After knee surgery the joint stiffens if it is left at rest. Clinics need a seated continuous passive motion machine for one knee: it slowly bends and straightens the leg while the patient sits in a raised treatment chair and does no work. The therapist adjusts it to each patient without tools, sets range, speed and session time at the machine, and carries it between rooms.

If power fails, the leg must stay where it is. The patient must be able to stop the machine by hand. Surfaces are wiped with disinfectant, and the soft parts come off for washing. The chair's foot needs free floor at the rear. This is a middle-priced product, 300 a year. The maker is a small medical-equipment firm that assembles in house and can call on sewing, electronics, foundry, moulding, welding, machining, sheet-metal, tube-bending, gear and printing suppliers.

| Need | Target or limit |
|---|---|
| Knee movement | a few degrees past straight, to at least 125° bent |
| Top speed | 300°/min, adjustable |
| Torque at the knee | 30 N m rated; never above 55 N m |
| Lower leg carried | 4.8 kg |
| Push of the foot along the shin | 300 N, at heel or ball |
| Thigh load | 350 N |
| Thigh thickness | 150 to 180 mm |
| Knee height above floor | 730 to 890 mm |
| Knee to sole | 430 to 550 mm |
| Floor frame | within 800 x 500 mm |
| Width over all | 570 mm |
| Free floor at the rear | 300 mm wide, 350 mm deep |
| Mass without power supply | target 13.3 kg, limit 17 kg |
| Supply | 100-240 V mains; 24 V, 45 W at the machine |
| Safety | IEC 60601-1 |

**Design reasoning**

**What the leg asks of the machine**

1. **Torque.** The lower leg is 4.8 kg and I allow 4 kg for the moving frame. With their common centre taken as 0.28 m from the knee, a level shin asks 8.8 x 9.81 x 0.28 = 24 N m. The rated 30 N m covers that. I allow a 45 N m peak for a stiff joint.

2. **A push on the boot.** The ball of the foot lies about 0.17 m in front of the knee axis, so 300 N there puts 51 N m on the drive at standstill. With the shin level the weight adds its 24 N m, 75 N m in all. This, not the motor's torque, is the hardest load on the last gear stage.

**Holding a leg between two posts**

3. **Two posts, one driven.** A single post would leave one side open. But the leg's middle is 244 mm from the drive post, so 350 N would bend it sideways with 85 N m. The 20 mm wide inner tube, fully raised, would lean about 0.7° over its 387 mm of free length, before any play. A second post with a plain pivot takes half the load and leaves the drive post about 19 N m: 175 N on a plate 110 mm from it. No shaft crosses the leg; the calf cradle and foot carrier tie the shin bars together.

4. **An H on the floor.** Two 723 x 55 x 12 mm rails stand 394 mm apart between centres. The cross plate sits forward, which leaves 339 x 424 mm free at the rear. The front feet stand at least 375 mm ahead of the knee axis, beyond the centre of a level leg.

5. **Height, and carrying.** The posts lean 15° toward the chair. Eleven index holes at 20 mm put the knee 711 to 904 mm above the floor. The toe sweeps about 680 mm, so the lowest hole still leaves about 30 mm of floor clearance. A sprung pin finds the hole, then its threaded sleeve clamps the tube and removes play. With the whole 350 N on one fully raised post, the S355 inner tube sees 96 N m fore and aft at the collar, about 56 MPa, and the plate's 110 mm offset adds about 30 MPa sideways. With the head lowered and the shin driven plumb for carrying, the centre of mass lies about 0.42 m up by estimate. Grips on the outer posts, which end at 0.45 m, would hardly clear it, so the two carrying handles sit on the inner posts, 0.53 m up and almost straight above it. They are bent from 3.04 mm sheet, with the outer edge turned up, away from the fingers. Four times half of 17 kg, 334 N at that edge, gives 12 N m, about 79 MPa.

**Turning the knee, and holding it without power**

6. **Worm drive.** A linear actuator on a 60 mm crank keeps only 25 mm of lever at the ends of a 130° range, so 30 N m would need 1.2 kN there. A planetary drive alone needs a brake to hold the leg. A single-start worm with a 3.4° lead angle holds it without one.

7. **Ratio and motor.** The worm gives 50:1 and a 27:55 spur pair brings the total to 102:1. At 300°/min the gear motor turns at 85 rpm; it is listed at 110 rpm. With the worm taken as 33% efficient and the spur pair as 95%, 30 N m needs 0.94 N m at the motor and 45 N m needs 1.4 N m. The motor gives 1.5 N m, a thin margin at the peak. The worm's efficiency must be measured before release; below 31% the peak needs a stronger motor.

8. **Motor beside the worm.** The gear motor is 110 mm long, and there are only about 42 mm between the motor plate and the top shell. The spur pair folds it alongside.

9. **Wheel and bearings.** The bronze wheel is rated 54 N m, above the 51 N m of the boot push alone, but below the 75 N m with the shin level. At 45 N m its teeth carry 45 / 0.0375 = 1200 N, midway between two 6004 bearings 44 mm apart. With the 440 N that pushes worm and wheel apart, that is 640 N each. A 300 N boot push taken wholly on the driven side adds about 650 N to the inner one. Two angular contact bearings take the worm's thrust both ways.

10. **Three ends to the movement.** The controller stops at -5° and 140°. Roller switches open about 2° later, each cutting its own direction. A hardened pin meets the end of its slot about 5° past each limit.

**Fitting different legs**

11. **Thigh.** A rigid trough fits one thigh. A sling between two plates sets the thigh's height separately from the tightness of the top straps. Each plate's lip is 44 mm long and rises inward at 30°, so the sling leaves it at a right angle, 30° off plumb. Each top strap folds back round its plate and holds with about 75 mm of hook-and-loop tape; a sewn loop could not come off for washing.

12. **Shin.** The 46 x 7.94 mm bars have 17 notches at 10 mm. A sprung pin on each side locks the foot carrier and a thumb lever frees it. The sole moves from about 411 to 571 mm below the knee.

13. **Foot carrier.** It is 4.76 mm 5052 sheet. With 300 N at the ball, the 150 mm wide section in front of the ears sees 38 N m, about 68 MPa.

**One head for power, controls and stop**

14. **Electronics.** All internal wiring stays in the head, so no cable flexes at the knee. An external medical class II adapter keeps mains out of the machine. Its lead enters the head's nose and runs down the post. A touch display, start key and loudspeaker serve patient and therapist. The red mushroom drops the motor relay directly, and the start key must be pressed before the relay closes again.

**Making 300 a year**

- Brackets, sockets, gear case and thigh link: investment-cast A356. Their pockets and bosses would take much milling, and 300 a year does not carry die-casting tools. Bearing seats are machined afterwards.
- Bars, plates, cradle, carrier and handles: laser-cut 5052 (the motor plate 6061), bent where needed. Short pieces are tumbled; long ones get a 0.4 mm chamfer where hands meet them.
- Rails: sawn and milled 6061. Posts: sawn tube, drilled in jigs.
- Shells, caps, collars and guide shoes: injection moulded, with draft. These are seen, or slide.
- Sliders, cam, switch spacers, bezel and screen clamps: printed PA12, which needs no tool.
- Shafts and spur gears: C45, turned; the gears are hobbed.
- Soft parts: cut and sewn.
- Bought: gear motor, worm set, bearings, seal, switches, sensor, display, stop button, index plungers, adapter and fasteners.

**Assembly and service**

1. Join rails, cross plate, brackets, feet and outer posts.
2. Fit shoes, collars and knob nuts to the inner posts; drop them in and add the knobs and handles.
3. Drop the lower worm bearing into the gear case, which the wheel would later block. Build the output shaft into the thigh link and close the case with it. Screw the worm in from above.
4. Add cam and switches, then motor plate, motor and spur pair. Shims centre the wheel and take out end play.
5. Fit socket, chassis, main board and shells.
6. Join thigh bar and idle shin bar to the idle socket; set it and the head on the posts. Tighten the rear set screws before the side screws, so that each post lies against its front wall.
7. Add the driven shin bar, cradle, carrier, hub caps, thigh plates, sliders and soft parts.

For service the top shell lifts off after five screws, with enough slack in its three leads to unplug them. The gears are greased for life.

**Check against the brief**

| Need | Verdict |
|---|---|
| Movement | met: -5° to 140° |
| Speed | 300°/min needs 85 of the motor's 110 rpm; to be tested under load |
| Torque | 30 N m met by calculation; the current limit is estimated at 45 N m, to be tested against 55 |
| Lower leg | met by calculation: 24 N m of 30 |
| Foot push | missed with the shin level: 75 N m on a wheel rated 54 N m; a worm set rated at least 75 N m must replace it, in a larger gear case; the new wheel's strength at standstill is to be tested |
| Thigh load | inner tube met: 56 + 30 = 86 MPa against a yield of 355; the outer tube's worst place, the clamped post foot, estimated at 150 MPa, to be tested |
| Thigh thickness | to be tested with the sling let out |
| Knee height | met: 711 to 904 mm |
| Knee to sole | met: 411 to 571 mm |
| Floor frame | met: 723 x 449 mm |
| Width | met: 524 mm |
| Free floor | met: 339 x 424 mm |
| Mass | 13.3 kg target missed: estimate 15.2 kg; up to 1.8 kg more for the changes still to be made makes 17.0 kg, with nothing left under the 17 kg limit, so the changed machine must be weighed; will the buyer take the missed target? |
| Supply | met: 24 V, 45 W adapter |
| Leg held without power | to be tested under vibration |
| Hand stop | met, on the patient's right only |
| No tools to adjust | met |
| Settings at the machine | touch display fitted; its software is to be tested |
| Carrying | to be tested; two handles, about 0.1 m above the centre of mass by estimate |
| Disinfectant | to be tested on plastics, coatings and seals |
| Washing | met: all soft parts come off, the top thigh straps too |
| IEC 60601-1 | missed as long as the machine can tip, the head can drop or someone leaning on the boot can damage the wheel that holds the leg; after that, to be tested |
| Price | not costed |

**Trade-offs I accept.** After a stop the worm holds the leg, so the patient is freed by opening the straps. Only the left index pin can be parked; the right one drops into the next hole when released.

**A leg that can drop, a machine that can tip.** There is no slip clutch; someone leaning on the boot with about 115 N m could damage the wheel, by estimate. One must join wheel and shaft, slipping above 75 N m but before the new wheel suffers. A 300 N push with the shin level can also tip the 15 kg machine. A quick-release tie must hold it to the chair; the pull on both has to be worked out. Nothing counterbalances the head, about 10.8 kg with the leg frame. A gas spring behind each post, not inside it where the shoe and index pins cross, must carry half: 10.8 x 9.81 x cos 15° / 2 = 51 N, or up to 60 N if the changes add 1.8 kg to the head. It needs at least 208 mm of stroke; its length and the seats for its ends have to be worked out. The model that follows has none of these changes yet, nor the larger worm set in the table. All of them hold up its release.

design.py (build123d, millimetres) builds the pieces and their assembly, and ends with product, the parts list, where each made piece names the folder of its shop programs. Its other words: bodies: what moves as one, the first standing still; joins: how the copies of a body hold; joints: a tree, each at 0 in the pose drawn; after: joints that move first; holds_by: the pair that keeps a setting, or hand, or load; flexible: thin and springy; stops: copies that meet at the end of a range; couples: gears, screws, belts and cables; followers: pushed along until they touch; springs: their two ends; cables: drawn only; order: each copy with the way it comes from, and how far; show: about six seconds of the product at work; comes_out: pulls right out; beside: lies by the product; in_place: wound, tied or threaded where it sits; carries: the load of its use; yearly: how many are made in a year; spec: the ratings, loads, sizes and flows of such a product; lead: screwed in along its way; drives: what moves each axis; tools: tool points with their payload; tolerances: datums, sizes and fits that matter, by piece. Part 1 of 5:

FILE: design.py
"""Seated knee CPM machine: H base, two telescopic posts, a worm-driven knee axis, thigh sling, calf cuff and boot."""
import functools
import math

from build123d import *


UP = (Align.CENTER, Align.CENTER, Align.MIN)
DOWN = (Align.CENTER, Align.CENTER, Align.MAX)
SIDES = (1, -1)  # the patient's left, then right
PITCH = {2: 0.4, 3: 0.5, 4: 0.7, 5: 0.8, 6: 1, 8: 1.25, 10: 1.5}  # ISO metric coarse
CLEAR = {2: 2.4, 3: 3.4, 4: 4.5, 5: 5.5, 6: 6.6, 8: 9}  # ISO 273 medium
SHEET_T, PLATE_T, HEAVY_T, BAR_T = 3.04, 4.76, 6.35, 7.94  # stock 1/8, 3/16, 1/4 and 5/16 inch aluminium
PLATE_R = 6  # inside the bends of the 3/16 inch plate
TUBE_PLAY = 0.4  # between a raw tube and a casting or moulding
SLIDE_PLAY = 0.3
DRAFT = 0.6  # of the small mouldings
EDGE_BREAK = 0.4  # chamfer on the cut edges of pieces that are too long for the tumbler


def polar(radius, angle, about=(0, 0)):
    return about[0] + radius * math.cos(math.radians(angle)), about[1] + radius * math.sin(math.radians(angle))


def turned(point, angle):
    return polar(point[1], angle + 90, polar(point[0], angle))


def spot(at, out):
    """The place of a hole's mouth or a screw's head, with z pointing out of the work."""
    return Plane(origin=at, z_dir=out).location


# Bought units, from their data sheets: gear motor, limit switch, loudspeaker, DC socket, emergency stop
MOTOR_D = 36  # gearbox diameter
MOTOR_MOTOR = 35.8  # motor diameter
MOTOR_GEAR = 39.5  # gearbox length, longer with each stage
MOTOR_CAN = 57  # motor length behind it
MOTOR_ENC = 14  # encoder's length behind the motor, without its plug; 0 without one
MOTOR_SHAFT = 8  # shaft diameter
MOTOR_FLAT = 7  # shaft thickness at the flat
MOTOR_CUT = 15  # length of the flat
MOTOR_E = 20  # shaft length from the front face
MOTOR_BOSS = 22  # centring boss diameter
MOTOR_BH = 2.5  # centring boss height
MOTOR_PCD = 28  # bolt circle
MOTOR_N = 4  # tapped holes
MOTOR_MS = 3  # thread of the holes
MOTOR_DEEP = 7  # depth of the holes
SWITCH_HX = -8.6  # lever's hinge along x
SWITCH_HY = 7.6  # lever's hinge above the mounting holes
SWITCH_REACH = 16  # lever's length from its hinge
SWITCH_LIFT = 12.5  # lever's slope at rest
SWITCH_WIDE = 3.6  # lever width
SWITCH_ROLLER = 4.8  # roller diameter, 0 for a plain lever
SWITCH_RISE = 3.4  # roller's axis above the lever
SWITCH_L = 19.8  # case length
SWITCH_H = 10.2  # case height
SWITCH_T = 6.4  # case thickness
SWITCH_BELOW = 2.9  # mounting holes above the case's foot
SWITCH_PITCH = 9.5  # between the mounting holes
SWITCH_HOLE = 2.35  # mounting hole
SWITCH_PX = -2.5  # plunger from the middle, along x
SWITCH_PD = 2  # plunger diameter
SWITCH_TX = [-8, 0.8, 8]  # terminals along x
SWITCH_TERM_W = 3.2  # terminal width
SWITCH_TERM_L = 6.4  # terminal length
SWITCH_TERM_T = 0.5  # terminal thickness
SWITCH_EYE = 1.6  # hole in the terminal, 0 for none
SPEAKER_D = 36  # outside diameter
SPEAKER_H = 5.5  # depth over all
SPEAKER_RIM = 2.4  # width of the gasket on the rim
SPEAKER_RIM_H = 0.7  # gasket thickness
SPEAKER_TRAY = 3  # basket depth, rim to floor
SPEAKER_FLOOR = 29  # diameter of the basket's floor
SPEAKER_CUP = 16  # magnet cup diameter
SPEAKER_VENT = 3  # vents in the floor
JACK_PIN = 2.45  # centre pin
JACK_MOUTH = 6.3  # opening for the plug
JACK_FLANGE = 13.8  # flange diameter
JACK_FLANGE_H = 2  # flange height
JACK_NECK = 12  # major diameter of the neck's thread
JACK_FLATS = 11  # across the neck's two flats
JACK_LEN = 14  # neck length behind the panel's front
JACK_DEEP = 10  # depth that the plug enters
JACK_PANEL = 2  # panel thickness as drawn
JACK_NUT = 14  # nut, across flats
JACK_NUT_H = 4.3  # nut height
JACK_TAGS = [[0, 0], [0, -4], [0, 4]]  # solder tags, as [x, y]: centre pin, sleeve, switch
JACK_TAG = [2.2, 0.4, 4.5]  # tag: width, thickness, length
STOP_BARREL = 16  # threaded body in the hole
STOP_THREAD_L = 9.5  # its length behind the panel's front
STOP_COLLAR = 20  # collar diameter
STOP_COLLAR_H = 5  # collar height
STOP_HEAD = 30  # mushroom head diameter
STOP_HEAD_H = 14  # head height
STOP_RISE = 27  # head's top above the panel
STOP_STEM = 13  # stem diameter
STOP_TRAVEL = 4  # travel to the latch
STOP_PANEL = 2  # panel thickness for which the fixing ring is drawn
STOP_NUT = 20  # fixing ring diameter
STOP_NUT_H = 4  # fixing ring height
STOP_DEPTH = 28  # depth behind the panel's front, without the tabs
STOP_BLOCK = 17.8  # side of the contact block
STOP_TABS = [[4.4, -6.7], [4.4, 6.7]]  # tabs' places, x and y
STOP_TAB = [2.8, 0.5, 6]  # tab: width, thickness, length

# Base
RAIL_L, RAIL_W, RAIL_T, RAIL_EDGE = 723, 55, 12, 2
RAIL_TAP, RAIL_DRILL = 9.5, 11  # blind M6 from below
RAIL_POCKETS, RAIL_POCKET_DEEP = [((-290, 45), (-212, 34)), ((290, 45), (45, 22))], 10  # from below, (y, width) of each end: they narrow as the bending grows
FOOT_D, FOOT_TIP, FOOT_H, FOOT_SEAT = 38, 34, 20, 5.6
FOOT_Y = (RAIL_L - RAIL_W) / 2
POST_X, POST_Y, LEAN = 197, -141, 15
CROSS_W, CROSS_Y, CROSS_CORNER = 128, -127, 3
CROSS_L = 2 * POST_X + RAIL_W - 6
CROSS_SCREWS = (CROSS_Y - 52, CROSS_Y + 52)
CROSS_RELIEF = 17  # passes the bracket screws' heads
BRACKET_W, BRACKET_D, BRACKET_H, BRACKET_EDGE, BRACKET_RIM = 43, 55, 117, 6, 2
TOE_L, TOE_H, TOE_SLOPE, TOE_BLEND = 134, 21, 13, 8
TOE_POCKET, TOE_BOSS = (34, 120, 16.5, 40), 16  # wide, long, deep, and its middle behind the post; the rib in it, which takes two screws and is fed from the gate
BRACKET_FLOOR, FLOOR_T, FLOOR_CORE = 30, 5, (-22.5, 12)  # the floor of the post's socket, and the hollow's front and rear under it
BRACKET_SCREWS, BRACKET_TAP = (-4, 30, 108), 15  # M8, behind the post's foot
POST_SCREWS, HEAD_SINK = (47, 93), 1.5  # M5, along the post
BARREL_D, BARREL_L, BARREL_THREAD = 6.5, 35, 15  # their sleeve nuts
SLIT_W, SLIT_FOOT = 3, 42  # in the rear wall, so that they draw the socket onto the post

# Posts, measured along their axis from the rail's top
OUTER_W, OUTER_D, OUTER_R, OUTER_WALL = 35, 45, 9, 2
OUTER_FOOT, OUTER_TOP, OUTER_HOLE = BRACKET_FLOOR + 1.5, 423, 7  # the tube ends clear of the floor, so that its holes find the sleeve nuts
COLLAR_W, COLLAR_D, COLLAR_R, COLLAR_FOOT, COLLAR_TOP = 43, 53, 8, 397, 426
COLLAR_SCREWS, COLLAR_SINK, COLLAR_PILOT = [(-9, 416), (9, 416)], 0.8, 3.1  # 3.9 thread-forming
KNOB_AT, KNOB_D, KNOB_HUB, KNOB_H, KNOB_LOBES = 412, 40, 4, 14, 6
KNOB_FOOT, KNOB_HUB_D = 22.5, 21  # with the post clamped
KNOB_THREAD, KNOB_PITCH, KNOB_SLEEVE_L = 10, 1, 23  # the plunger's sleeve, whose end clamps the inner post
PIN_D, PIN_TIP, PIN_NOSE, PIN_TRAVEL = 5, 3, 1.8, 10  # its sprung pin: the tapered nose finds the hole, and the shank fills it as long as the sleeve is in its nut
KNOB_TURNS, KNOB_OUT = 1, 5.5  # turns that free the post, and that take the sleeve out of its nut
NUT_W, NUT_L, NUT_H, NUT_BOSS, KNOB_HOLE = 25, 21, 5, 19, 11  # M10 x 1, trapped between collar and outer post; its flange takes the clamp to the tube's corners
INNER_W, INNER_D, INNER_R, INNER_WALL = 20, 35, 3, 2  # the wall bears the sleeve's 2 kN, 3 N m on the star
INDEX_D, INDEX_PITCH, INDEX_LOW, INDEX_HIGH = 6, 20, -20, 180
LIFT_OVER = 4  # from the first and the last hole to the stops
LIFT_DOWN, LIFT_UP = LIFT_OVER - INDEX_LOW, INDEX_HIGH + LIFT_OVER
INDEX_HOLES = [KNOB_AT - (INDEX_D - PIN_D) / 2 - lift for lift in range(INDEX_HIGH, -LIFT_DOWN, -INDEX_PITCH)]  # each rests on the pin
POST_L = 723  # to the knee axis
SOCKET_D, SOCKET_OUT, SOCKET_IN, SOCKET_L, SOCKET_EDGE, SOCKET_RIM = 49, 20, 15, 90, 7, 3
SOCKET_STEP, SOCKET_SEAT = 37, 42  # below the knee axis
SOCKET_SCREWS, SOCKET_SINK = (60, 80), 4.7
SOCKET_SET_SCREWS, SET_SCREW_L = (50, 82), 6  # M6 in the rear wall: they press the post onto the front one, in the plane of the knee's torque
RIVET_HOLE, RIVET_HEAD, RIVET_HEAD_H, RIVET_L, RIVET_THREAD = 7, 7.9, 0.6, 11.9, 5.5  # M5 rivet nuts in the inner posts
INNER_FOOT, INNER_TOP = POST_SCREWS[1] + BARREL_D / 2 + LIFT_DOWN, POST_L - SOCKET_SEAT
HANDLE_AT, HANDLE_W, HANDLE_H, HANDLE_LIP, HANDLE_OUT, HANDLE_CORNER = 540, 100, 66, 26, 50, 10  # on the inner posts, above the centre of mass
HANDLE_SCREWS = (578, 596)  # M5, along the post, clear of the turned-up edge
SHOE_L, SHOE_PIN, SHOE_PIN_L = 20, 5, 28
SLEEVE_WALL, SLEEVE_CHANNEL, SLEEVE_RIB = 2.4, 26, 2.4
SHOES = (INNER_FOOT + SHOE_L / 2, COLLAR_FOOT - LIFT_UP - SHOE_L / 2)
BORE_W, BORE_D, BORE_R = OUTER_W - 2 * OUTER_WALL, OUTER_D - 2 * OUTER_WALL, OUTER_R - OUTER_WALL

# The knee axis and what lies along it
SHIN_ANGLE, HEAD_ANGLE = 30, 25  # the shin forward of plumb; the head's screw axis rearward of it
FLEXION = 90 + LEAN - SHIN_ANGLE
KNEE_RANGE = (-5 - FLEXION, 140 - FLEXION)
LEG_X, THIGH_HALF, SHIN_HALF = 47, 135, 103  # the leg's middle, and the bars' inner faces from it
HUB_GAP = 1
HUB_HALF = THIGH_HALF - HUB_GAP - BAR_T  # inner face of a shin bar's hub
HUB_R, BAR_W, BAR_BLEND = 35, 46, 40
BAR_MID, BAR_BACK = HUB_R - BAR_W / 2, BAR_W - HUB_R  # a bar's front edge is tangent to its hub
THIGH_L, SHIN_L = 187, 594  # to the centre of the tip
CRANK_FROM, CRANK_TO, CRANK_R = 52, 110, 16
CAP_R, CAP_H, CAP_POCKET, CAP_SEAT = 33, 8, 6, 3
CAP_FILLET = (CAP_H - CAP_POCKET) / 2  # inside, half the wall
CAP_SCREWS = [(-23, 0), (23, 0)]
THIGH_BAR_SCREWS = [polar(17, a) for a in (90, 210, 330)]
PIVOT_D, PIVOT_L, PIVOT_THREAD, BUSH_D, BUSH_L, WASHER_T = 12, 18, 16, 14, 9, 0.5

# Thigh plates and sling: y behind the knee axis, z above it
THIGH_PLATE = (102, 210, -10, 53, 12)  # front, rear, foot, bend, corner
THIGH_MID = (THIGH_PLATE[0] + THIGH_PLATE[1]) / 2
THIGH_PLATE_SCREWS = [(THIGH_MID + s * 22, BAR_MID) for s in (-1, 1)]
THIGH_TAP, THIGH_DRILL, THIGH_WASHER = 6.1, 7.2, (9, 4.3, 0.8)  # blind M4, and ISO 7089
LIP_L, LIP_RISE, LIP_CORNER = 44, 30, 6
LIP_SLOTS, LIP_SLOT_W, THIGH_STRAP_W = (21.5, 33.5), 5, 76  # from the bend: a top strap goes round the bar between them, the sling round the bar at the edge
WEB_T, PAD_T, CUSHION_T, PAD_CORNER, CLOTH_GAP = 1.5, 5, 20, 14, 0.1
THIGH_PAD_W, CUSHION_W, SLING_CUSHION_T, SLING_LOW, SLING_R = 116, 106, 10, -10, 70
SLING_TAIL = 50  # past the middle. The sling stands taken in; each tail lets out 85 to 105 to centre a thigh of 150 to 180 on the knee axis, and still laps 95
ARCH_HIGH, ARCH_FLAT, ARCH_R, ARCH_SHOULDER, STRAP_LAP = 114, 66, 60, (105, 96, 12), 50

# Calf cradle and cuff: along the shin bar from the knee axis, and in front of it
CRADLE_FROM, CRADLE_TO, CRADLE_FRONT = 197, 283, 66
CRADLE_BACK, CRADLE_FLAT, CRADLE_KNEE = 66, 24, 10  # the back, as deep as a calf lies behind the knee axis, its half width, and where the sides turn in
CRADLE_T, CRADLE_CORNER = PLATE_T, 8  # it also holds the posts apart against the sling's pull
CALF_SCREWS, CLINCH_HOLE = (217, 263), 6.4
CALF_SLOT_AT, CALF_SLOT_W, CALF_SLOT_L, CALF_STRAP_W, CALF_STRAP_AT = 54, 5, 74, 62, 235
CALF_PAD_HALF, CALF_PAD_R, CALF_PAD_FRONT, CALF_PAD_FROM, CALF_PAD_TO = 91, 30, 68, 197, 300
SHIN_PAD_FROM, SHIN_PAD_TO, SHIN_PAD_FRONT, SHIN_PAD_R, FLAP_ANGLE = 197, 283, 104, 46, 30

# Foot sliders, carrier and boot
FOOT_TRAVEL, FOOT_OVER, NOTCH_PITCH, NOTCH_W = 160, 3, 10, 4.4
PAWL_D, PAWL_L, PAWL_AT, PAWL_LIFT = 4, 18, (525, -9.3), 8.5  # along and in front; degrees
NOTCHES, NOTCH_FLOOR = range(PAWL_AT[0] - FOOT_TRAVEL, PAWL_AT[0] + 1, NOTCH_PITCH), PAWL_AT[1] + PAWL_D / 2
LEVER_PIVOT, LEVER_STUD_D, LEVER_STUD_L, LEVER_GAP = (560, -10), 4.2, 12, 0.4  # on a self-clinching standoff
PAWL_SLOT = 4.7  # the pin's way through the carrier
LEVER_OUTLINE = [(482, 48, 6), (548, 48, 6), (567, -17, 6), (519, -17, 5), (527, 35, 6), (482, 35, 6)]
SLIDER_OUTLINE = [(511, 44, 2), (576, 44, 2), (568, -24, 2), (534, -24, 2), (531, -31.5, 2), (518, -31.5, 2)]
SLIDER_WALL = 3.5
SLIDER_T = BAR_T + 2 * SLIDE_PLAY + SLIDER_WALL
SLIDER_SCREWS = [(522, 39.5), (564, 39.5), (540, -18), (557, -19)]
SPRING_D, SPRING_WIRE, SPRING_L, SPRING_FREE, SPRING_COILS = 3, 0.4, 14, 18, 16
SPRING_SCREW = 4  # the spring goes in last, from the rear through an insert, which this set screw then closes
EAR_HALF = SHIN_HALF - SLIDE_PLAY  # the carrier's outer faces
EAR_TOP = 492
FOOT_STOP, FOOT_STOP_DEPTH = (EAR_TOP - FOOT_TRAVEL - PAWL_D / 2, -4), 4.5  # a pin inside the left bar
EAR_OUTLINE = [(517, -27, 4), (EAR_TOP, -16, 4), (EAR_TOP, 4, 4), (514, 44, 6)]
INSERT_L = 6
BUMPER_D, BUMPER_H, BUMPER_SEAT = 20, 10, 4.5
SOLE_TILT = 12
SOLE_AT = SHIN_L - FOOT_OVER - BUMPER_D / 2 / math.cos(math.radians(SOLE_TILT))
SOLE_W, SOLE_HEEL, SOLE_TOE, SOLE_T, TOE_R, HEEL_R = 132, 30, 246, 5, 18, 45
CARRIER_BACK, CARRIER_FRONT, CARRIER_TAPER, CARRIER_INSET = 34, 32, 150, 6
CARRIER_T, CARRIER_R, CARRIER_BLEND = PLATE_T, PLATE_R, 16  # for a push with the ball of the foot; the blend leads it into the ears
BOOT_T, BOOT_H, BOOT_R, BOOT_FRONT, BOOT_BACK, BOOT_LAP = 5, 94, 50, 218, 84, 13
HEEL_H, HEEL_LOW = 122, 54  # the heel cup's upper edge at the heel, and where it would reach the boot's front
BOOT_STRAP_W, BOOT_STRAP_AT, BINDING_W, INSTEP_FOOT, INSTEP_TOP = 42, 152, 11, 34, 122
PAD_BINDING_W, BINDING_GAP = 7, 0.2  # a binding is folded over its edge; only its outer half is drawn

# Head, in its own frame: y and z about the knee axis, z along the shells' screws
HEAD_IN, HEAD_OUT, HEAD_EDGE, WALL = -96.5, -275, 9, 2.5
HEAD_X, HEAD_W = (HEAD_IN + HEAD_OUT) / 2, HEAD_IN - HEAD_OUT
APEX, CREASE, BROW, NOSE, CHIN, THROAT = (-81, 81, 12), (-104, 34, 30), (-108, -100, 60), (-107, -119, 11), (-74, -128, 20), (-53, -109, 20)
CROOK, BELLY, TAIL, TAIL_TIP, TAIL_TOP = (-17, 22, 22), (118, 39, 11), (137, 78, 11), (123, 97, 11), (106, 102, 11)
HEAD_PROFILE = [APEX, CREASE, BROW, NOSE, CHIN, THROAT, CROOK, BELLY, TAIL, TAIL_TIP, TAIL_TOP]
SEAM_BENDS = [(-82, None), (-42, 42), (50, 54), (62, 85), (106, 90), (118, None)]  # the ends lie level with the nose's and tail's widest points
SEAM_R, HEAD_REACH = 10, 200
SIDE_WALL, BOTTOM_FULLER, SIDE_DRAFT, BOSS_DRAFT = 2.7, -0.1, 0.55, 1  # the side walls' thickness level with the knee axis
SCREEN_SLOPE = math.degrees(math.atan2(TAIL_TOP[1] - APEX[1], TAIL_TOP[0] - APEX[0]))
SCREEN_Y, KEY_Y = -4, 76
BEZEL_L, BEZEL_W, BEZEL_R, BEZEL_H, BEZEL_LAP = 146, 93, 12, 2.2, 4.5
WINDOW_L, WINDOW_W = 110, 66  # 5 inch panel
GLASS_L, GLASS_W, GLASS_T, DISPLAY_L, DISPLAY_W, BOARD_T = 119, 74, 5, 134, 78, 1.6
DISPLAY_SCREWS = [(x, y) for x in (63.5, -63.5) for y in (34, -34)]
CLAMP_T, CLAMP_IN, CLAMP_OUT, CLAMP_FOOT, CLAMP_SINK = 3, 59, 76, 5, 1.2
FOAM_T, FOAM_FITTED, FOAM_L = 3, 2, 74
TAPE_T, TAPE_FITTED, TAPE_W = 1, 0.7, 3  # frames of double-sided closed-cell foam tape seal the bezel to the glass and to the shell
GLASS_SEAL = (WINDOW_L + 1, WINDOW_W + 1, 1.5)  # inside the frame: long, wide, corner
BEZEL_SEAL = (BEZEL_L - 2 * BEZEL_LAP + 0.4, BEZEL_W - 2 * BEZEL_LAP + 0.4, BEZEL_R - BEZEL_LAP + 0.2)
KEY_SQUEEZE = 0.4  # of the start key's skirt, which seals its opening
KEY_L, KEY_W, KEY_R, KEY_D, KEY_PROUD, KEY_WALL, KEY_FLANGE = 39, 29, 10, 17, 1.2, 2, 2
KEY_BOARD_L, KEY_BOARD_W, KEY_BOARD_Z, TACT_H, TACT_GAP = 62, 38, 87, 5, 0.5
KEY_SCREWS = [(-26, 0), (26, 0)]
GRILLE_AT, GRILLE_W, GRILLE_R, GRILLE_H = (84, 64.5), 40, 13, 1.5
GRILLE_HOLE, GRILLE_PITCH, GRILLE_LOBE, GRILLE_TURN = 2, 3.5, 7, 45
JACK_AT, JACK_Z, JACK_WELL, JACK_HOLE, PLUG_L = (-150, -88), -112, (30, 18), 12.2, 38
STOP_AT, STOP_HOLE = (HEAD_X - 54, 92), 16.5  # in the screen face's outer rear corner, under the patient's right hand
SHELL_SCREWS, SHELL_SCREW_Z = [(-261, 53), (-256, 113), (-116, 113)], 77
WELL_D, WELL_WALL, WELL_FLOOR = 8.5, 2, 3
ROOT_R = WALL / 2  # where the wells meet the shell's inside, and round the DC socket's seat
BOSS_D, BOSS_HOLE, SMALL_BOSS_D, SMALL_BOSS_HOLE = 7, 2.8, 6, 2.3  # for 3.5 and 2.9 thread-forming screws
NOSE_SCREWS, NOSE_SCREW_L, NOSE_WELL_Z = [(-259, -86), (-113, -86)], 100, -46  # up through bottom shell, spacer tube and plate, into the top shell
TUBE_D, TUBE_WALL, TUBE_SEAT, TUBE_SEAT_D = 8, 1.5, 2, 8.1
NOSE_BOSS_D, NOSE_INSERT_D, NOSE_INSERT_L = 9, 5, 8
FLOOR_SCREW = (-245, 20)
NOSE_TABS, TAB_T, TAB_L, TAB_H = (-240, -205, -166, -131), 1.4, 4, 4

# Gear case and its lid, the thigh link: x and y are the head's y and z; z runs inward along the knee axis from their joint face
LINK_FACE = 16
JOINT_X = LEG_X - THIGH_HALF - LINK_FACE
DISC_R, DISC_EDGE, LINK_SKIN, DRUM_R, DRUM_WALL = 82, 2.5, 3.5, 79, 3
DRUM_END = SOCKET_IN - POST_X - JOINT_X
LINK_TAIL = [(0, 0, 0), (*polar(DISC_R, 81), 0), (104, 66, 20), (116, HUB_R, 8), (THIGH_L, HUB_R, 0), (THIGH_L, -BAR_BACK, 0), (88, -BAR_BACK, 25), (66, -48, 0)]  # along the thigh
LUG_AT, LUG_R, LUG_L, LUG_SINK = (31, -77), 7.5, 14, 5
SECTOR = [(-52, -84), (-28, 0), (0, 0), (22, 32), (90, 40), (90, -84)]  # the part of the drum that stands out of the shells
NECK_R, NECK_FRONT = 66, -60  # the part of the lid that passes through the shells' side
LID_SCREWS, EAR_ROOTS, EAR_R, EAR_T = [(44, 42), (1, 58), (-52, -48)], [(30, 30), (0, 44), (-38, -48)], 6.5, 7
CHAMBER_R, CHAMBER_WALL, SPIGOT_H, SPIGOT_PLAY, DECK_T = 43, 3, 3, 0.02, 4
REGISTER_H, CAST_STOCK = 4, 1
BEARING_BORE, BEARING_D, BEARING_W, BEARING_RING = 20, 42, 12, 27  # 6004
SEAL_BORE, SEAL_D, SEAL_W, SEAL_AT, SEAL_LIP = 25, 35, 7, 6.5, 31
SHOULDER_AT, WHEEL_HUB_L, WHEEL_HUB_D, WHEEL_W = -2, 30, 34, 14
SHIM_T = 1  # shims, chosen at assembly, centre the wheel on the worm and take the end play out of both shafts
WHEEL_AT = SHOULDER_AT - BEARING_W - SHIM_T - WHEEL_HUB_L / 2
FAR_SEAT = WHEEL_AT - WHEEL_HUB_L / 2 - SHIM_T - BEARING_W
DECK = FAR_SEAT - 3
HOUSING_R, SEAT_RELIEF, CAM_ROOM = 26, 36, 24
FLANGE_D, FLANGE_T, FLANGE_FACE, PILOT_D, PILOT_H = 56, 9, LINK_FACE + HUB_GAP, 16, 4
PILOT_PLAY = 0.1
RECESS_D, RECESS_AT = FLANGE_D + 2, FLANGE_FACE - FLANGE_T - 1
FLANGE_SCREWS = [polar(20, a) for a in (30, 150, 270)]
DOWEL_D, DOWEL_R, DOWEL_ANGLE = 5, 23, 90  # the hard stop's pin, which also clocks the shin bar
DOWEL_HOLE = DOWEL_D - 0.02  # a press fit in the flange, which stays soft
DOWEL_AT = polar(DOWEL_R, DOWEL_ANGLE)
DOWEL_SLOT, DOWEL_SLOT_L = DOWEL_D + 0.04, DOWEL_D + 2  # radial, in the bar, which the pilot alone centres
STOP_OVER, STOP_SLOT, STOP_FLOOR = 4, 6, 1  # degrees that the arc slot's middle runs past the range; its width and floor
KEY_B, KEY_LENGTH, KEY_T1, KEY_T2 = 6, 28, 3.5, 2.8  # DIN 6885
CLIP_GROOVE, CLIP_SLOT, CLIP_T = 19, 1.3, 1.2  # DIN 471
STUB_D, STUB_L, STUB_FLAT = 10, 7, 4
CAM_R, CAM_LOBE, CAM_H, CAM_AT, CAM_RAMP, CAM_LATE, CAM_SCREW_AT = 16.5, 19.7, 11, DECK - 0.5, 9, 6.5, 3.5
MAGNET_D, MAGNET_H = 6, 3
SENSOR_D, SENSOR_H, SENSOR_EAR, SENSOR_SCREWS = 20, 5, 2, [(0, -14), (0, 14)]
SWITCH_R, SWITCH_ANGLES = 32.7, (80, 146)  # flexion, extension
# Each switch is slid in on its carrier until it clicks 2 degrees past the range; the lobe then presses it 0.6 further
SWITCH_CARRIER = [(11.5, 5, 2), (-11.5, 5, 2), (-11.5, -14.5, 5), (11.5, -14.5, 5)]
SWITCH_SLOTS, SWITCH_ADJUST = [(s * 4.2, -7) for s in SIDES], 1.2  # each way
SWITCH_SPACER, SPACER_T = [(10, 4.6, 1), (-10, 4.6, 1), (-10, -2.4, 1), (10, -2.4, 1)], 3  # lifts the tags and their joints 3 clear of the carrier's screws
SWITCH_HOLES = [(s * SWITCH_PITCH / 2, 0) for s in SIDES]
ROLLER_AT = polar(SWITCH_RISE, SWITCH_LIFT + 90, polar(SWITCH_REACH, SWITCH_LIFT, (SWITCH_HX, SWITCH_HY)))
CASE_SCREWS, CASE_BOSS_R, CASE_TAP, SOCKET_FLANGE_T = [(-40, 0), (-12, 48), (27, 43)], 7, 14, 8
SADDLE_L, SADDLE_SCREW, SADDLE_SEAT, SADDLE_SINK = 45, 25, 11, 6.5
SADDLE_WALL, SADDLE_ROOT, SADDLE_FILLET = 4, 2, 1.5  # the saddle is cored out under the drum, to a floor, a rib, the screw's boss and a rim, which is thinner along the leg

# Worm stage, a stock set with 50 centres, and spur pair, greased for life, all
MODULE, WHEEL_TEETH, WORM_PITCH_D, BACKLASH, PRESSURE_ANGLE = 1.5, 50, 25, 0.1, 20
WORM_LEAD = math.pi * MODULE
WORM_CENTRES = (MODULE * WHEEL_TEETH + WORM_PITCH_D) / 2
WORM_D, WORM_ROOT, WORM_L, WORM_NECK = WORM_PITCH_D + 2 * MODULE, WORM_PITCH_D - 2.5 * MODULE, 32, 15
WORM_HUB_D, WHEEL_D, WHEEL_THROAT = 20, 80, MODULE * (WHEEL_TEETH + 2)
WORM_KEY_B, WORM_KEY_L, WORM_KEY_T1, WORM_KEY_T2 = 3, 16, 1.8, 1.4  # DIN 6885
WORM_BORE, WORM_BEARING_D, WORM_BEARING_W, WORM_SPAN = 10, 30, 9, 36  # 7200; half the length over both
WORM_RACE = [(23, 0), (23, 3), (18, 6), (18, WORM_BEARING_W)]  # where their rings part, across the line of contact
WORM_HOUSING_R, WORM_FLOOR, WORM_RELIEF = 19, 4, 24
WORM_PAD = [(26, -26), (-2, -26), (-23, 4), (-23, WORM_HOUSING_R), (26, WORM_HOUSING_R)]
WORM_PAD_H, WORM_PAD_SCREWS = 12, [(19, -19), (19, 8), (-18, 8)]
CHASSIS_Z = 34
SPUR_MODULE, PINION_TEETH, GEAR_TEETH, SPUR_W, SPUR_HUB_D, SPUR_HUB_L = 1, 27, 55, 4, 16, 7
SPUR_BORE, SPUR_FLAT, SPUR_AT = 8, 3, 42
MOTOR_ANGLE, MOTOR_WAY = 208, 14
MOTOR_AT = polar(SPUR_MODULE * (PINION_TEETH + GEAR_TEETH) / 2, MOTOR_ANGLE)
MOTOR_SCREWS = [polar(MOTOR_PCD / 2, 45 + 90 * k, MOTOR_AT) for k in range(4)]
WORM_XY = (JOINT_X + WHEEL_AT, -WORM_CENTRES)
PLATE_TUBE = (NOSE_SCREWS[1][0] - WORM_XY[0], NOSE_SCREWS[1][1] - WORM_XY[1])
MOTOR_PLATE_OUTLINE = [(29, -44, 7), (29, 18, 7), (-26, 18, 7), (-56, -6, 16), (-56, -40, 18), (-20, -40, 20)]

CHASSIS_OUTLINE = [(-268, -92, 5), (-250, -92, 5), (-250, -70, 5), (-197, -70, 5), (-197, 43, 5), (-268, 43, 5)]
CHASSIS_SCREWS = [(-205, -18), (-205, 6)]
CHASSIS_WINDOW = (-236, -24, 36, 60)
BOARD_AT, BOARD_L, BOARD_W, STANDOFF_H = (-232.5, -14), 68, 108, 6
BOARD_SCREWS = [(x, y) for x in (-29.5, 29.5) for y in (-49.5, 49.5)]
BOARD_CORNER, BOARD_HOLE, STANDOFF_STUD = 3, 3.2, 6
STANDOFFS = [(BOARD_AT[0] + x, BOARD_AT[1] + y) for x, y in BOARD_SCREWS]
BOARD_Z = CHASSIS_Z + PLATE_T + STANDOFF_H
PLUG_H = 7
# No two plugs are alike, and both limit switches share one
PLUGS = {"supply": (-16, -48), "motor": (8, -48), "sensor": (29, -34), "limits": (29, -18), "stop": (29, 4), "display": (15, 49), "key": (-1, 49), "speaker": (-16, 49)}
KEY_PLUG, DISPLAY_PLUG = (-8, -14), (-40, 20)
ADAPTER, ADAPTER_AT = (52, 115, 32), (-300, 220)

# Frames
RAIL_TOP = FOOT_H + RAIL_T
POSTS = [Pos(s * POST_X, POST_Y, RAIL_TOP) * Rot(-LEAN, 0, 0) * Rot(0, 0, 90 - 90 * s) for s in SIDES]  # x points outward
KNEE = Pos(0, *polar(POST_L, 90 - LEAN, (POST_Y, RAIL_TOP)))
THIGH, HEAD, SHIN = (KNEE * Rot(-angle, 0, 0) for angle in (LEAN, HEAD_ANGLE, SHIN_ANGLE))
LEG_TURN = HEAD_ANGLE - LEAN  # posts and thigh bars, seen in the head's frame
SHAFT_TURN = HEAD_ANGLE - SHIN_ANGLE
ACROSS = Plane.YZ.location
GEAR = HEAD * Pos(JOINT_X, 0, 0) * ACROSS
SHAFT = GEAR * Rot(0, 0, SHAFT_TURN)
SOLE = SHIN * Pos(LEG_X, -BAR_MID, -SOLE_AT) * Rot(SOLE_TILT, 0, 0)
WORM_TURN = 90 + 360 * math.radians(SHAFT_TURN) * MODULE * WHEEL_TEETH / 2 / WORM_LEAD  # a groove meets the wheel's tooth
GEAR_TURN = WORM_TURN + 90  # the flat's side
PINION_TURN = MOTOR_ANGLE + (180 + (180 + (MOTOR_ANGLE - GEAR_TURN) * GEAR_TEETH) / PINION_TEETH) % (360 / PINION_TEETH)
WORM = HEAD * Pos(*WORM_XY, 0) * Rot(0, 0, WORM_TURN)
MOTOR_PLATE = HEAD * Pos(*WORM_XY, CHASSIS_Z)
MOTOR = MOTOR_PLATE * Pos(*MOTOR_AT, 0)
SWITCHES = [Pos(*polar(SWITCH_R, a), DECK - SHEET_T - SPACER_T - SWITCH_T) * Rot(0, 0, a + 90) for a in SWITCH_ANGLES]
CARRIER_SCREWS = [tuple((place * Pos(*at, 0)).position)[:2] for place in SWITCHES for at in SWITCH_SLOTS]
SADDLE_SPOT = spot((*polar(DRUM_R, LEG_TURN - 90), DRUM_END + SADDLE_SCREW), (*polar(1, LEG_TURN - 90), 0))


def screen_z(y):
    """Height of the head's screen face."""
    return APEX[1] + (y - APEX[0]) * math.tan(math.radians(SCREEN_SLOPE))


SCREEN = Pos(HEAD_X, SCREEN_Y, screen_z(SCREEN_Y)) * Rot(SCREEN_SLOPE, 0, 0)
KEY_BOARD = Pos(HEAD_X, KEY_Y, KEY_BOARD_Z)
STOP_SPOT = Pos(*STOP_AT, screen_z(STOP_AT[1])) * Rot(SCREEN_SLOPE, 0, 0)


def bends(path):
    """For each rounded corner (x, y, radius) of an open path: where its arc starts and ends, the ways in and out, and its turn in degrees."""
    out = []
    for before, corner, after in zip(path, path[1:], path[2:]):
        at = Vector(*corner[:2])
        way_in, way_out = (at - Vector(*before[:2])).normalized(), (Vector(*after[:2]) - at).normalized()
        turn = math.atan2(way_in.cross(way_out).Z, way_in.dot(way_out))
        reach = corner[2] * math.tan(abs(turn) / 2)
        out.append((at - way_in * reach, at + way_out * reach, way_in, way_out, math.degrees(turn)))
    return out


def run(path, left=0.0):
    """Draws the path, or its parallel, and gives its two ends."""
    corners = bends(path)
    aside = lambda way: Vector(-way.Y, way.X) * left
    first = here = Vector(*path[0][:2]) + aside(corners[0][2])
    for start, end, way_in, way_out, _ in corners:
        if (start + aside(way_in) - here).length > 1e-6:
            Line(here, start + aside(way_in))
        if (end - start).length > 1e-6:
            TangentArc(start + aside(way_in), end + aside(way_out), tangent=way_in)
        here = end + aside(way_out)
    last = Vector(*path[-1][:2]) + aside(corners[-1][3])
    Line(here, last)
    return first, last


def band(path, thickness):
    """The section of a sheet or strap whose middle follows the path."""
    with BuildSketch() as section:
        with BuildLine():
            for ends in zip(run(path, thickness / 2), run(path, -thickness / 2)):
                Line(*ends)
        make_face()
    return section.sketch


def outline(corners):
    """A closed outline through rounded corners (x, y, radius)."""
    middle = tuple((a + b) / 2 for a, b in zip(corners[0][:2], corners[-1][:2]))
    with BuildSketch() as shape:
        with BuildLine():
            run([middle, *corners, middle])
        make_face()
    return shape.sketch


def both_sides(half):
    """A path that is symmetric about x = 0, from its half at +x, which runs toward the middle."""
    return [*half, *[(-x, *rest) for x, *rest in reversed(half)]]


def beside(path, left):
    """The path's parallel, so far to its left."""
    corners = bends(path)
    moved = lambda at, way, reach: tuple(Vector(*at[:2]) + Vector(-way.Y, way.X).normalized() * reach)[:2]
    middle = [(*moved(at, way_in + way_out, left / math.cos(math.radians(turn / 2))), at[2] - math.copysign(1, turn) * left)
              for at, (_, _, way_in, way_out, turn) in zip(path[1:], corners)]
    return [moved(path[0], corners[0][2], left), *middle, moved(path[-1], corners[-1][3], left)]


def toward(start, end, length):
    return tuple(Vector(*start[:2]) + (Vector(*end[:2]) - Vector(*start[:2])).normalized() * length)[:2]


def half_section(corners):
    """A face through corners (diameter, z), to be revolved about z."""
    with BuildSketch(Plane.XZ) as section:
        with BuildLine():
            Polyline(*[(d / 2, z) for d, z in corners], close=True)
        make_face()
    return section.sketch


def bore(diameter, depth):
    Cylinder(diameter / 2, depth, align=DOWN, mode=Mode.SUBTRACT)


def tapped(size, depth, drilled=None):
    """A blind thread, with its core hole two pitches deeper."""
    bore(size, depth)
    bore(size - PITCH[size], drilled or depth + 2 * PITCH[size])


def countersink(size):
    """The seat of an ISO 10642 head."""
    Cone(size / 2, 1.12 * size, 0.62 * size, align=DOWN, mode=Mode.SUBTRACT)


def lead_in(diameter, size=0.5):
    Cone(diameter / 2, diameter / 2 + size, size, align=DOWN, mode=Mode.SUBTRACT)


def on_shin(points):
    """From (along, in front) to a sketch on the shin frame's YZ plane."""
    return [(-front, -along, *rest) for along, front, *rest in points]


def on_ear(points):
    """From (along, in front) to a sketch on the sole frame's YZ plane."""
    return [(*turned((BAR_MID - front, SOLE_AT - along), -SOLE_TILT), *rest) for along, front, *rest in points]


def teeth(module, count):
    """An involute gear's outline, a tooth on +x."""
    pitch = module * count / 2
    base, root, tip = pitch * math.cos(math.radians(PRESSURE_ANGLE)), pitch - 1.25 * module, pitch + module
    involute = lambda r: math.degrees(math.sqrt((r / base) ** 2 - 1) - math.acos(base / r)) if r > base else 0
    half = lambda r: math.degrees((math.pi * module / 2 - BACKLASH) / 2 / pitch) + involute(pitch) - involute(r)
    with BuildLine() as tooth:
        ThreePointArc(*[polar(r, -half(r)) for r in (root, pitch, tip)])
        Line(polar(tip, -half(tip)), polar(tip, half(tip)))
        ThreePointArc(*[polar(r, half(r)) for r in (tip, pitch, root)])
        Line(polar(root, half(root)), polar(root, 360 / count - half(root)))
    return Face(Wire([edge.rotate(Axis.Z, 360 * k / count) for k in range(count) for edge in tooth.edges()]))

# ---------------------------------------------------------------- base and posts
RAIL_BLIND = (-FOOT_Y, *CROSS_SCREWS, FOOT_Y)
RAIL_THROUGH = [POST_Y + y for y in BRACKET_SCREWS]
CROSS_HOLES, CROSS_RELIEFS = ([(s * POST_X, y - CROSS_Y) for s in SIDES for y in row] for row in (CROSS_SCREWS, RAIL_THROUGH[:2]))
LEANING = Rot(-LEAN, 0, 0)
BRACKET_SIDE_SPOTS = [LEANING * spot((s * BRACKET_W / 2, 0, at), (s, 0, 0)) for s in SIDES for at in POST_SCREWS]
BRACKET_FOOT_SPOTS = [spot((0, y, 0), (0, 0, -1)) for y in BRACKET_SCREWS]
POST_FOOT_SPOTS = [spot((s * OUTER_W / 2, 0, at), (s, 0, 0)) for s in SIDES for at in POST_SCREWS]
POST_COLLAR_SPOTS = [spot((-OUTER_W / 2, y, at), (-1, 0, 0)) for y, at in COLLAR_SCREWS]
POST_KNOB_SPOT = spot((OUTER_W / 2, 0, KNOB_AT), (1, 0, 0))
SHOE_PIN_SPOT = spot((BORE_W / 2, 0, 0), (1, 0, 0))
INDEX_SPOTS, SHOE_SPOTS, INNER_SCREW_SPOTS = ([spot((INNER_W / 2, 0, at), (1, 0, 0)) for at in row] for row in (INDEX_HOLES, SHOES, [*[POST_L - z for z in SOCKET_SCREWS], *HANDLE_SCREWS]))


def pocket_flanks(wide, narrow):
    """Where the straight flanks of a rail's pocket meet its round ends, anticlockwise."""
    along = math.copysign(90, narrow[0] - wide[0])
    aside = math.degrees(math.acos((wide[1] - narrow[1]) / 2 / abs(narrow[0] - wide[0])))
    return [polar(width / 2, along + side * aside, (0, y)) for (y, width), side in ((wide, -1), (narrow, -1), (narrow, 1), (wide, 1))]


def make_rail():
    with BuildPart() as rail:
        with BuildSketch():
            SlotOverall(RAIL_L, RAIL_W, rotation=90)
        extrude(amount=RAIL_T)
        fillet(rail.edges().group_by(Axis.Z)[-1], RAIL_EDGE)
        with BuildSketch():
            for ends in RAIL_POCKETS:
                corners = pocket_flanks(*ends)
                with BuildLine():
                    flank = Line(*corners[:2])
                    TangentArc(*corners[1:3], tangent=flank % 1)
                    flank = Line(*corners[2:])
                    TangentArc(corners[3], corners[0], tangent=flank % 1)
                make_face()
        extrude(amount=RAIL_POCKET_DEEP, mode=Mode.SUBTRACT)
        chamfer(rail.edges().group_by(Axis.Z)[0], EDGE_BREAK)
        with Locations([spot((0, y, 0), (0, 0, -1)) for y in RAIL_BLIND]):
            tapped(6, RAIL_TAP, RAIL_DRILL)
        with Locations([(0, y, RAIL_T) for y in RAIL_THROUGH]):
            bore(CLEAR[8], RAIL_T)
    return rail.part


def make_cross_plate(machined=True):
    with BuildPart() as plate:
        with BuildSketch():
            RectangleRounded(CROSS_L, CROSS_W, CROSS_CORNER)
            with Locations(CROSS_RELIEFS):
                Circle(CROSS_RELIEF / 2, mode=Mode.SUBTRACT)
        extrude(amount=PLATE_T)
        if machined:
            chamfer(plate.faces().filter_by(Axis.Z).edges(), EDGE_BREAK)
        with Locations([(*at, PLATE_T) for at in CROSS_HOLES]):
            bore(CLEAR[6], PLATE_T)
    return plate.part


def bracket_pockets(past=0):
    """The post's socket with its slit, and the foot's hollow."""
    wide, long, deep, middle = TOE_POCKET
    with BuildPart() as socket:
        with BuildSketch(Plane(LEANING).offset(BRACKET_FLOOR)):
            RectangleRounded(OUTER_W + TUBE_PLAY, OUTER_D + TUBE_PLAY, OUTER_R)
        extrude(amount=BRACKET_H - BRACKET_FLOOR + past)
        with Locations(LEANING * Pos(0, 0, SLIT_FOOT)):
            Box(SLIT_W, BRACKET_D / 2 + 1, BRACKET_H - SLIT_FOOT + past, align=(Align.CENTER, Align.MIN, Align.MIN))
    with BuildPart() as hollow:
        with BuildSketch(Plane.XY.offset(deep)):
            with Locations((0, middle)):
                RectangleRounded(wide, long, 3)
            shift = deep * math.tan(math.radians(LEAN))  # the core leaves along the post, and the screws stand upright
            front, rear = BRACKET_SCREWS[:2]
            with Locations((0, (front + rear + shift) / 2)):
                SlotCenterToCenter(rear - front + shift, TOE_BOSS, rotation=90, mode=Mode.SUBTRACT)
        extrude(amount=deep + past + 4, dir=-Plane(LEANING).z_dir)
        fillet(hollow.edges().group_by(Axis.Z)[-1], 2)
        with BuildSketch(Plane(LEANING).offset(BRACKET_FLOOR - FLOOR_T)):
            with Locations((0, sum(FLOOR_CORE) / 2)):
                RectangleRounded(wide, FLOOR_CORE[1] - FLOOR_CORE[0], 3)
            with Locations((0, BRACKET_SCREWS[0])):
                Rectangle(TOE_BOSS, long, mode=Mode.SUBTRACT)
        extrude(amount=FLOOR_T - BRACKET_FLOOR)
    return socket.part, hollow.part


def make_post_bracket(drilled=True):
    half = BRACKET_D / 2 / math.cos(math.radians(LEAN))
    knee = half + TOE_H * math.tan(math.radians(LEAN))
    with BuildPart() as bracket:
        profile = outline([(-half, 0, 0), (TOE_L, 0, 0), (TOE_L - TOE_SLOPE, TOE_H, TOE_BLEND), (knee, TOE_H, TOE_BLEND),
                           *[(*turned((s * BRACKET_D / 2, BRACKET_H), -LEAN), 0) for s in SIDES]])
        extrude(Plane.YZ * profile, amount=BRACKET_W / 2, both=True)
        mouth = lambda edge: (LEANING.inverse() * Pos(edge.center())).position.Z > BRACKET_H - 1
        fillet([e for e in bracket.edges() if abs(e.center().X) > 1 and e.center().Z > 1 and not mouth(e)], BRACKET_EDGE)
        fillet(bracket.edges().filter_by(mouth), BRACKET_RIM)
        add(bracket_pockets(), mode=Mode.SUBTRACT)
        with Locations(BRACKET_SIDE_SPOTS):
            bore(10.5, HEAD_SINK)
            if drilled:
                bore(CLEAR[6], BRACKET_W / 2)
        if drilled:
            with Locations(BRACKET_FOOT_SPOTS):
                tapped(8, BRACKET_TAP)
    return bracket.part


def make_outer_post():
    with BuildPart() as post:
        with BuildSketch(Plane.XY.offset(OUTER_FOOT)):
            RectangleRounded(OUTER_W, OUTER_D, OUTER_R)
            RectangleRounded(BORE_W, BORE_D, BORE_R, mode=Mode.SUBTRACT)
        extrude(amount=OUTER_TOP - OUTER_FOOT)
        for spots, size in ((POST_FOOT_SPOTS, OUTER_HOLE), (POST_COLLAR_SPOTS, COLLAR_PILOT), ([POST_KNOB_SPOT], KNOB_HOLE)):
            with Locations(spots):
                bore(size, OUTER_W / 2)
    return post.part

def make_inner_post():
    with BuildPart() as post:
        with BuildSketch(Plane.XY.offset(INNER_FOOT)):
            RectangleRounded(INNER_W, INNER_D, INNER_R)
            RectangleRounded(INNER_W - 2 * INNER_WALL, INNER_D - 2 * INNER_WALL, INNER_R - INNER_WALL, mode=Mode.SUBTRACT)
        extrude(amount=INNER_TOP - INNER_FOOT)
        for spots, size, depth in ((INDEX_SPOTS, INDEX_D, INNER_W / 2), (SHOE_SPOTS, SHOE_PIN, INNER_W), (INNER_SCREW_SPOTS, RIVET_HOLE, INNER_W / 2)):
            with Locations(spots):
                bore(size, depth)
    return post.part


HANDLE_SEAT = INNER_W / 2 + RIVET_HEAD_H + SHEET_T  # under the screws' heads
HANDLE_SPOTS = [spot((HANDLE_SEAT, 0, at - HANDLE_AT), (1, 0, 0)) for at in HANDLE_SCREWS]


def make_carry_handle():
    """Its flange bears on the rivet nuts' heads; the fingers go under its foot, whose outer edge is turned up."""
    back, edge, foot, bend = HANDLE_SEAT - SHEET_T / 2, HANDLE_OUT - SHEET_T / 2, SHEET_T / 2, PLATE_R + SHEET_T / 2
    path = [(back, HANDLE_H), (back, foot, bend), (edge, foot, bend), (edge, HANDLE_LIP)]
    with BuildPart() as handle:
        add(strip(Plane.XZ.offset(-HANDLE_W / 2), path, SHEET_T, HANDLE_W, HANDLE_CORNER))
        with Locations(HANDLE_SPOTS):
            bore(CLEAR[5], SHEET_T)
    return handle.part


def sleeve(length, ribs):
    """Hangs from z = 0, and fills the gap between the two posts at its corners, its narrow sides and the ribs (side, y)."""
    with BuildPart() as channels:
        with BuildSketch():
            with Locations([(s * (INNER_W / 2 + SLEEVE_WALL + BORE_W / 2), 0) for s in SIDES]):
                Rectangle(BORE_W, SLEEVE_CHANNEL)
        extrude(amount=-length, taper=-DRAFT)
        with BuildSketch():
            with Locations([(s * BORE_W / 2, y) for s, y in ribs]):
                Rectangle(BORE_W / 2, SLEEVE_RIB)
        extrude(amount=-length, taper=DRAFT, mode=Mode.SUBTRACT)
    with BuildPart() as guide:
        with BuildSketch():
            RectangleRounded(BORE_W - TUBE_PLAY, BORE_D - TUBE_PLAY, BORE_R)
        extrude(amount=-length, taper=DRAFT)
        add(channels.part, mode=Mode.SUBTRACT)
    return guide.part


def guide_bore():
    with BuildSketch() as section:
        RectangleRounded(INNER_W + SLIDE_PLAY, INNER_D + SLIDE_PLAY, INNER_R)
    return section.sketch


COLLAR_H, COLLAR_SKIRT = COLLAR_TOP - COLLAR_FOOT, OUTER_TOP - COLLAR_FOOT
NUT_ROOM, NUT_FLANGE = NUT_BOSS + SLIDE_PLAY, (BORE_W - TUBE_PLAY - INNER_W) / 2 - SLEEVE_WALL


def collar_side_holes(past=0):
    """The nut's window, and the screws' holes opposite."""
    with BuildPart() as window:
        with BuildSketch(Plane.YZ):
            with Locations((0, KNOB_AT - COLLAR_FOOT)):
                Circle(NUT_ROOM / 2)
        extrude(amount=COLLAR_W / 2 + past)
    with BuildPart() as holes:
        with Locations([spot((COLLAR_SINK - COLLAR_W / 2, y, at - COLLAR_FOOT), (-1, 0, 0)) for y, at in COLLAR_SCREWS]):
            Cylinder(8.2 / 2, COLLAR_SINK + past, align=UP)
            Cylinder(CLEAR[4] / 2, (COLLAR_W - OUTER_W) / 2 - COLLAR_SINK, align=DOWN)
    return window.part, holes.part


def make_collar():
    ribs = [(-1, 0)]  # on the knob's side, the nut's flange fills the channel, which keeps it from turning
    with BuildPart() as collar:
        with BuildSketch():
            RectangleRounded(COLLAR_W, COLLAR_D, COLLAR_R)
        extrude(amount=COLLAR_H, taper=DRAFT)
        fillet(collar.edges().group_by(Axis.Z)[-1], 1.5)
        with BuildSketch(Plane.XY.offset(COLLAR_SKIRT)):
            RectangleRounded(OUTER_W + TUBE_PLAY, OUTER_D + TUBE_PLAY, OUTER_R)
        extrude(amount=-COLLAR_SKIRT, taper=-DRAFT, mode=Mode.SUBTRACT)
        add(Pos(0, 0, COLLAR_SKIRT) * sleeve(COLLAR_SKIRT, ribs))  # guides the inner post
        extrude(Plane.XY.offset(COLLAR_H) * guide_bore(), amount=-COLLAR_H, taper=-DRAFT, mode=Mode.SUBTRACT)
        add(collar_side_holes(), mode=Mode.SUBTRACT)
    return collar.part


def make_knob_nut():
    """Its back, on z = 0, bears on the outer post's wall; its boss stands in the collar's window."""
    with BuildPart() as nut:
        Box(NUT_W, NUT_L, NUT_FLANGE, align=UP)
        Cylinder(NUT_BOSS / 2, NUT_H, align=UP)
        with Locations((0, 0, NUT_H)):
            bore(KNOB_THREAD, NUT_H)
    return nut.part


def make_guide_shoe(drilled=True):
    with BuildPart() as shoe:
        add(sleeve(SHOE_L / 2, [(s, 0) for s in SIDES]))
        extrude(guide_bore(), amount=-SHOE_L / 2, taper=-DRAFT, mode=Mode.SUBTRACT)
        mirror(about=Plane.XY)
        if drilled:
            with Locations(SHOE_PIN_SPOT):
                bore(SHOE_PIN + 0.1, BORE_W)
    return shoe.part


# ---------------------------------------------------------------- sockets on the posts' tops; the origin lies on the knee axis
TONGUE_FACE = LEG_X + THIGH_HALF + BAR_T - POST_X
PIVOT_TAP, SOCKET_TAP, SENSOR_TAP, CHASSIS_TAP = 18.5, 14, 5, 9  # depths of threads
IDLE_HOLLOW, DRIVE_HOLLOW = (-3, 9, -16), (-9.5, 6.5, 16)  # over the post's seat: from x, to x, and up to z
IDLE_PIVOT_SPOT = spot((TONGUE_FACE, 0, 0), (-1, 0, 0))
IDLE_BAR_SPOTS = [spot((TONGUE_FACE, *at), (-1, 0, 0)) for at in THIGH_BAR_SCREWS]
IDLE_POST_SPOTS = [spot((SOCKET_OUT, 0, -z), (1, 0, 0)) for z in SOCKET_SCREWS]
DRIVE_LEG = Rot(LEG_TURN, 0, 0)
DRIVE_POST_SPOTS = [DRIVE_LEG * spot((-SOCKET_OUT, 0, -z), (-1, 0, 0)) for z in SOCKET_SCREWS]
SET_SCREW_SPOTS = [spot((0, SOCKET_D / 2, -z), (0, 1, 0)) for z in SOCKET_SET_SCREWS]
DRIVE_SET_SPOTS, SOCKET_WALL = [DRIVE_LEG * at for at in SET_SCREW_SPOTS], (SOCKET_D - INNER_D) / 2
DRIVE_CASE_SPOTS = [spot((SOCKET_IN - SOCKET_FLANGE_T, *at), (-1, 0, 0)) for at in CASE_SCREWS]
DRIVE_SENSOR_SPOTS = [spot((SOCKET_IN, *at), (1, 0, 0)) for at in SENSOR_SCREWS]
DRIVE_CHASSIS_SPOTS = [spot((x + POST_X, y, CHASSIS_Z), (0, 0, 1)) for x, y in CHASSIS_SCREWS]
DRIVE_SADDLE_SPOT = DRIVE_LEG * spot((SOCKET_IN + SADDLE_SCREW, 0, -SOCKET_L), (0, 0, -1))


def socket_pocket(side, hollow, past=0):
    """The inner post's seat, and a narrower hollow above it. The post lies on the front wall and on the outer one, whose groove takes the rivet nuts' heads."""
    left, right, top = hollow
    with BuildPart() as pocket:
        with BuildSketch(Plane.XY.offset(-SOCKET_SEAT)):
            with Locations((-side * TUBE_PLAY / 2, TUBE_PLAY / 2)):
                RectangleRounded(INNER_W + TUBE_PLAY, INNER_D + TUBE_PLAY, INNER_R - 1)
            with Locations((side * INNER_W / 2, 0)):
                Rectangle(2 * RIVET_HEAD_H, RIVET_HEAD + 1)
        extrude(amount=SOCKET_SEAT - SOCKET_L - past)
        with BuildSketch(Plane.XY.offset(-SOCKET_SEAT)):
            with Locations(((left + right) / 2, 0)):
                RectangleRounded(right - left, INNER_D - 2 * INNER_WALL, INNER_R)
        extrude(amount=SOCKET_SEAT + top)
    return pocket.part


def saddle_pockets(past=0):
    """One on each side of the saddle's screw, open toward the drum."""
    with BuildPart() as pockets:
        with BuildSketch(Plane.XY.offset(SADDLE_WALL - SOCKET_L)) as plan:
            with Locations((SOCKET_IN + SADDLE_ROOT, 0)):
                Rectangle(SADDLE_L - SADDLE_ROOT - SADDLE_WALL, SOCKET_D - 2 * SADDLE_WALL, align=(Align.MIN, Align.CENTER))
            with Locations((SOCKET_IN + SADDLE_SCREW, 0)):
                Circle(SADDLE_SEAT / 2 + SADDLE_WALL, mode=Mode.SUBTRACT)
                Rectangle(2 * SADDLE_L, SADDLE_WALL, mode=Mode.SUBTRACT)
            fillet(plan.vertices(), SADDLE_WALL / 2)
        extrude(amount=SOCKET_L - DRUM_R + SADDLE_WALL + past)
        fillet(pockets.edges().group_by(Axis.Z)[0], SADDLE_FILLET)
    return pockets.part


def socket_screw_holes(drilled):
    bore(10.2, SOCKET_SINK)
    if drilled:
        bore(CLEAR[5], SOCKET_OUT)


def make_idle_socket(drilled=True):
    with BuildPart() as socket:
        with BuildSketch(Plane.YZ.offset(-SOCKET_IN)):
            Circle(SOCKET_D / 2)
            Rectangle(SOCKET_D, SOCKET_L, align=(Align.CENTER, Align.MAX))
        extrude(amount=SOCKET_IN + SOCKET_OUT)
        for face, radius in ((-1, SOCKET_EDGE), (0, 4)):
            fillet(socket.faces().filter_by(Axis.X).sort_by(Axis.X)[face].edges().filter_by(lambda e: e.center().Z > 1 - SOCKET_L), radius)
        fillet(socket.edges().group_by(Axis.Z)[0], SOCKET_RIM)
        with Locations((TONGUE_FACE, 0, -SOCKET_STEP)):  # room for the thigh bar
            Box(SOCKET_D, 2 * SOCKET_D, SOCKET_L, align=(Align.MAX, Align.CENTER, Align.MIN), mode=Mode.SUBTRACT)
        add(socket_pocket(1, IDLE_HOLLOW), mode=Mode.SUBTRACT)
        with Locations(IDLE_POST_SPOTS):
            socket_screw_holes(drilled)
        if drilled:
            with Locations(IDLE_PIVOT_SPOT):
                tapped(10, PIVOT_TAP)
            with Locations(IDLE_BAR_SPOTS):
                tapped(6, SOCKET_TAP)
            with Locations(SET_SCREW_SPOTS):
                bore(6, SOCKET_WALL)
    return socket.part


def make_drive_socket(drilled=True):
    with BuildPart() as socket:
        with BuildSketch(Plane(DRIVE_LEG).offset(-SOCKET_L)) as leg:
            with Locations(((SOCKET_IN - SOCKET_OUT) / 2, 0)):
                Rectangle(SOCKET_IN + SOCKET_OUT, SOCKET_D)
            fillet(leg.vertices().group_by(Axis.X)[0], SOCKET_EDGE)
        extrude(amount=2 * SOCKET_L)
        split(bisect_by=Plane.XY.offset(CHASSIS_Z), keep=Keep.BOTTOM)
        with BuildSketch(Plane.YZ.offset(SOCKET_IN)):  # the saddle under the drum
            with Locations(Rot(0, 0, LEG_TURN)):
                Rectangle(SOCKET_D, SOCKET_L, align=(Align.CENTER, Align.MAX))
            Circle(DRUM_R, mode=Mode.SUBTRACT)
        extrude(amount=SADDLE_L)
        fillet(socket.faces().sort_by(Axis((0, 0, 0), Plane(DRIVE_LEG).z_dir))[0].edges().filter_by(lambda e: e.center().X < SOCKET_IN + SADDLE_L - 1), SOCKET_RIM)
        with BuildSketch(Plane.YZ.offset(SOCKET_IN)):  # the gear case's flange
            for a, b in zip([(0, 0), *CASE_SCREWS[:2]], CASE_SCREWS):
                SlotCenterPoint(tuple((p + q) / 2 for p, q in zip(a, b)), b, 2 * CASE_BOSS_R + 2)
            Polygon((0, 0), *reversed(CASE_SCREWS), align=None)
        extrude(amount=-SOCKET_FLANGE_T)
        add([DRIVE_LEG * socket_pocket(-1, DRIVE_HOLLOW), DRIVE_LEG * saddle_pockets()], mode=Mode.SUBTRACT)
        with Locations(DRIVE_POST_SPOTS):
            socket_screw_holes(drilled)
        with Locations(DRIVE_SADDLE_SPOT):
            bore(SADDLE_SEAT, SADDLE_SINK)
        if drilled:
            with Locations(DRIVE_CASE_SPOTS):
                bore(CLEAR[6], SOCKET_FLANGE_T)
            with Locations(DRIVE_SENSOR_SPOTS):
                tapped(3, SENSOR_TAP)
            with Locations(DRIVE_CHASSIS_SPOTS):
                tapped(5, CHASSIS_TAP)
            with Locations(DRIVE_SADDLE_SPOT):
                bore(CLEAR[6], SOCKET_L - DRUM_R + 1)
            with Locations(DRIVE_SET_SPOTS):
                bore(6, SOCKET_WALL)
    return socket.part
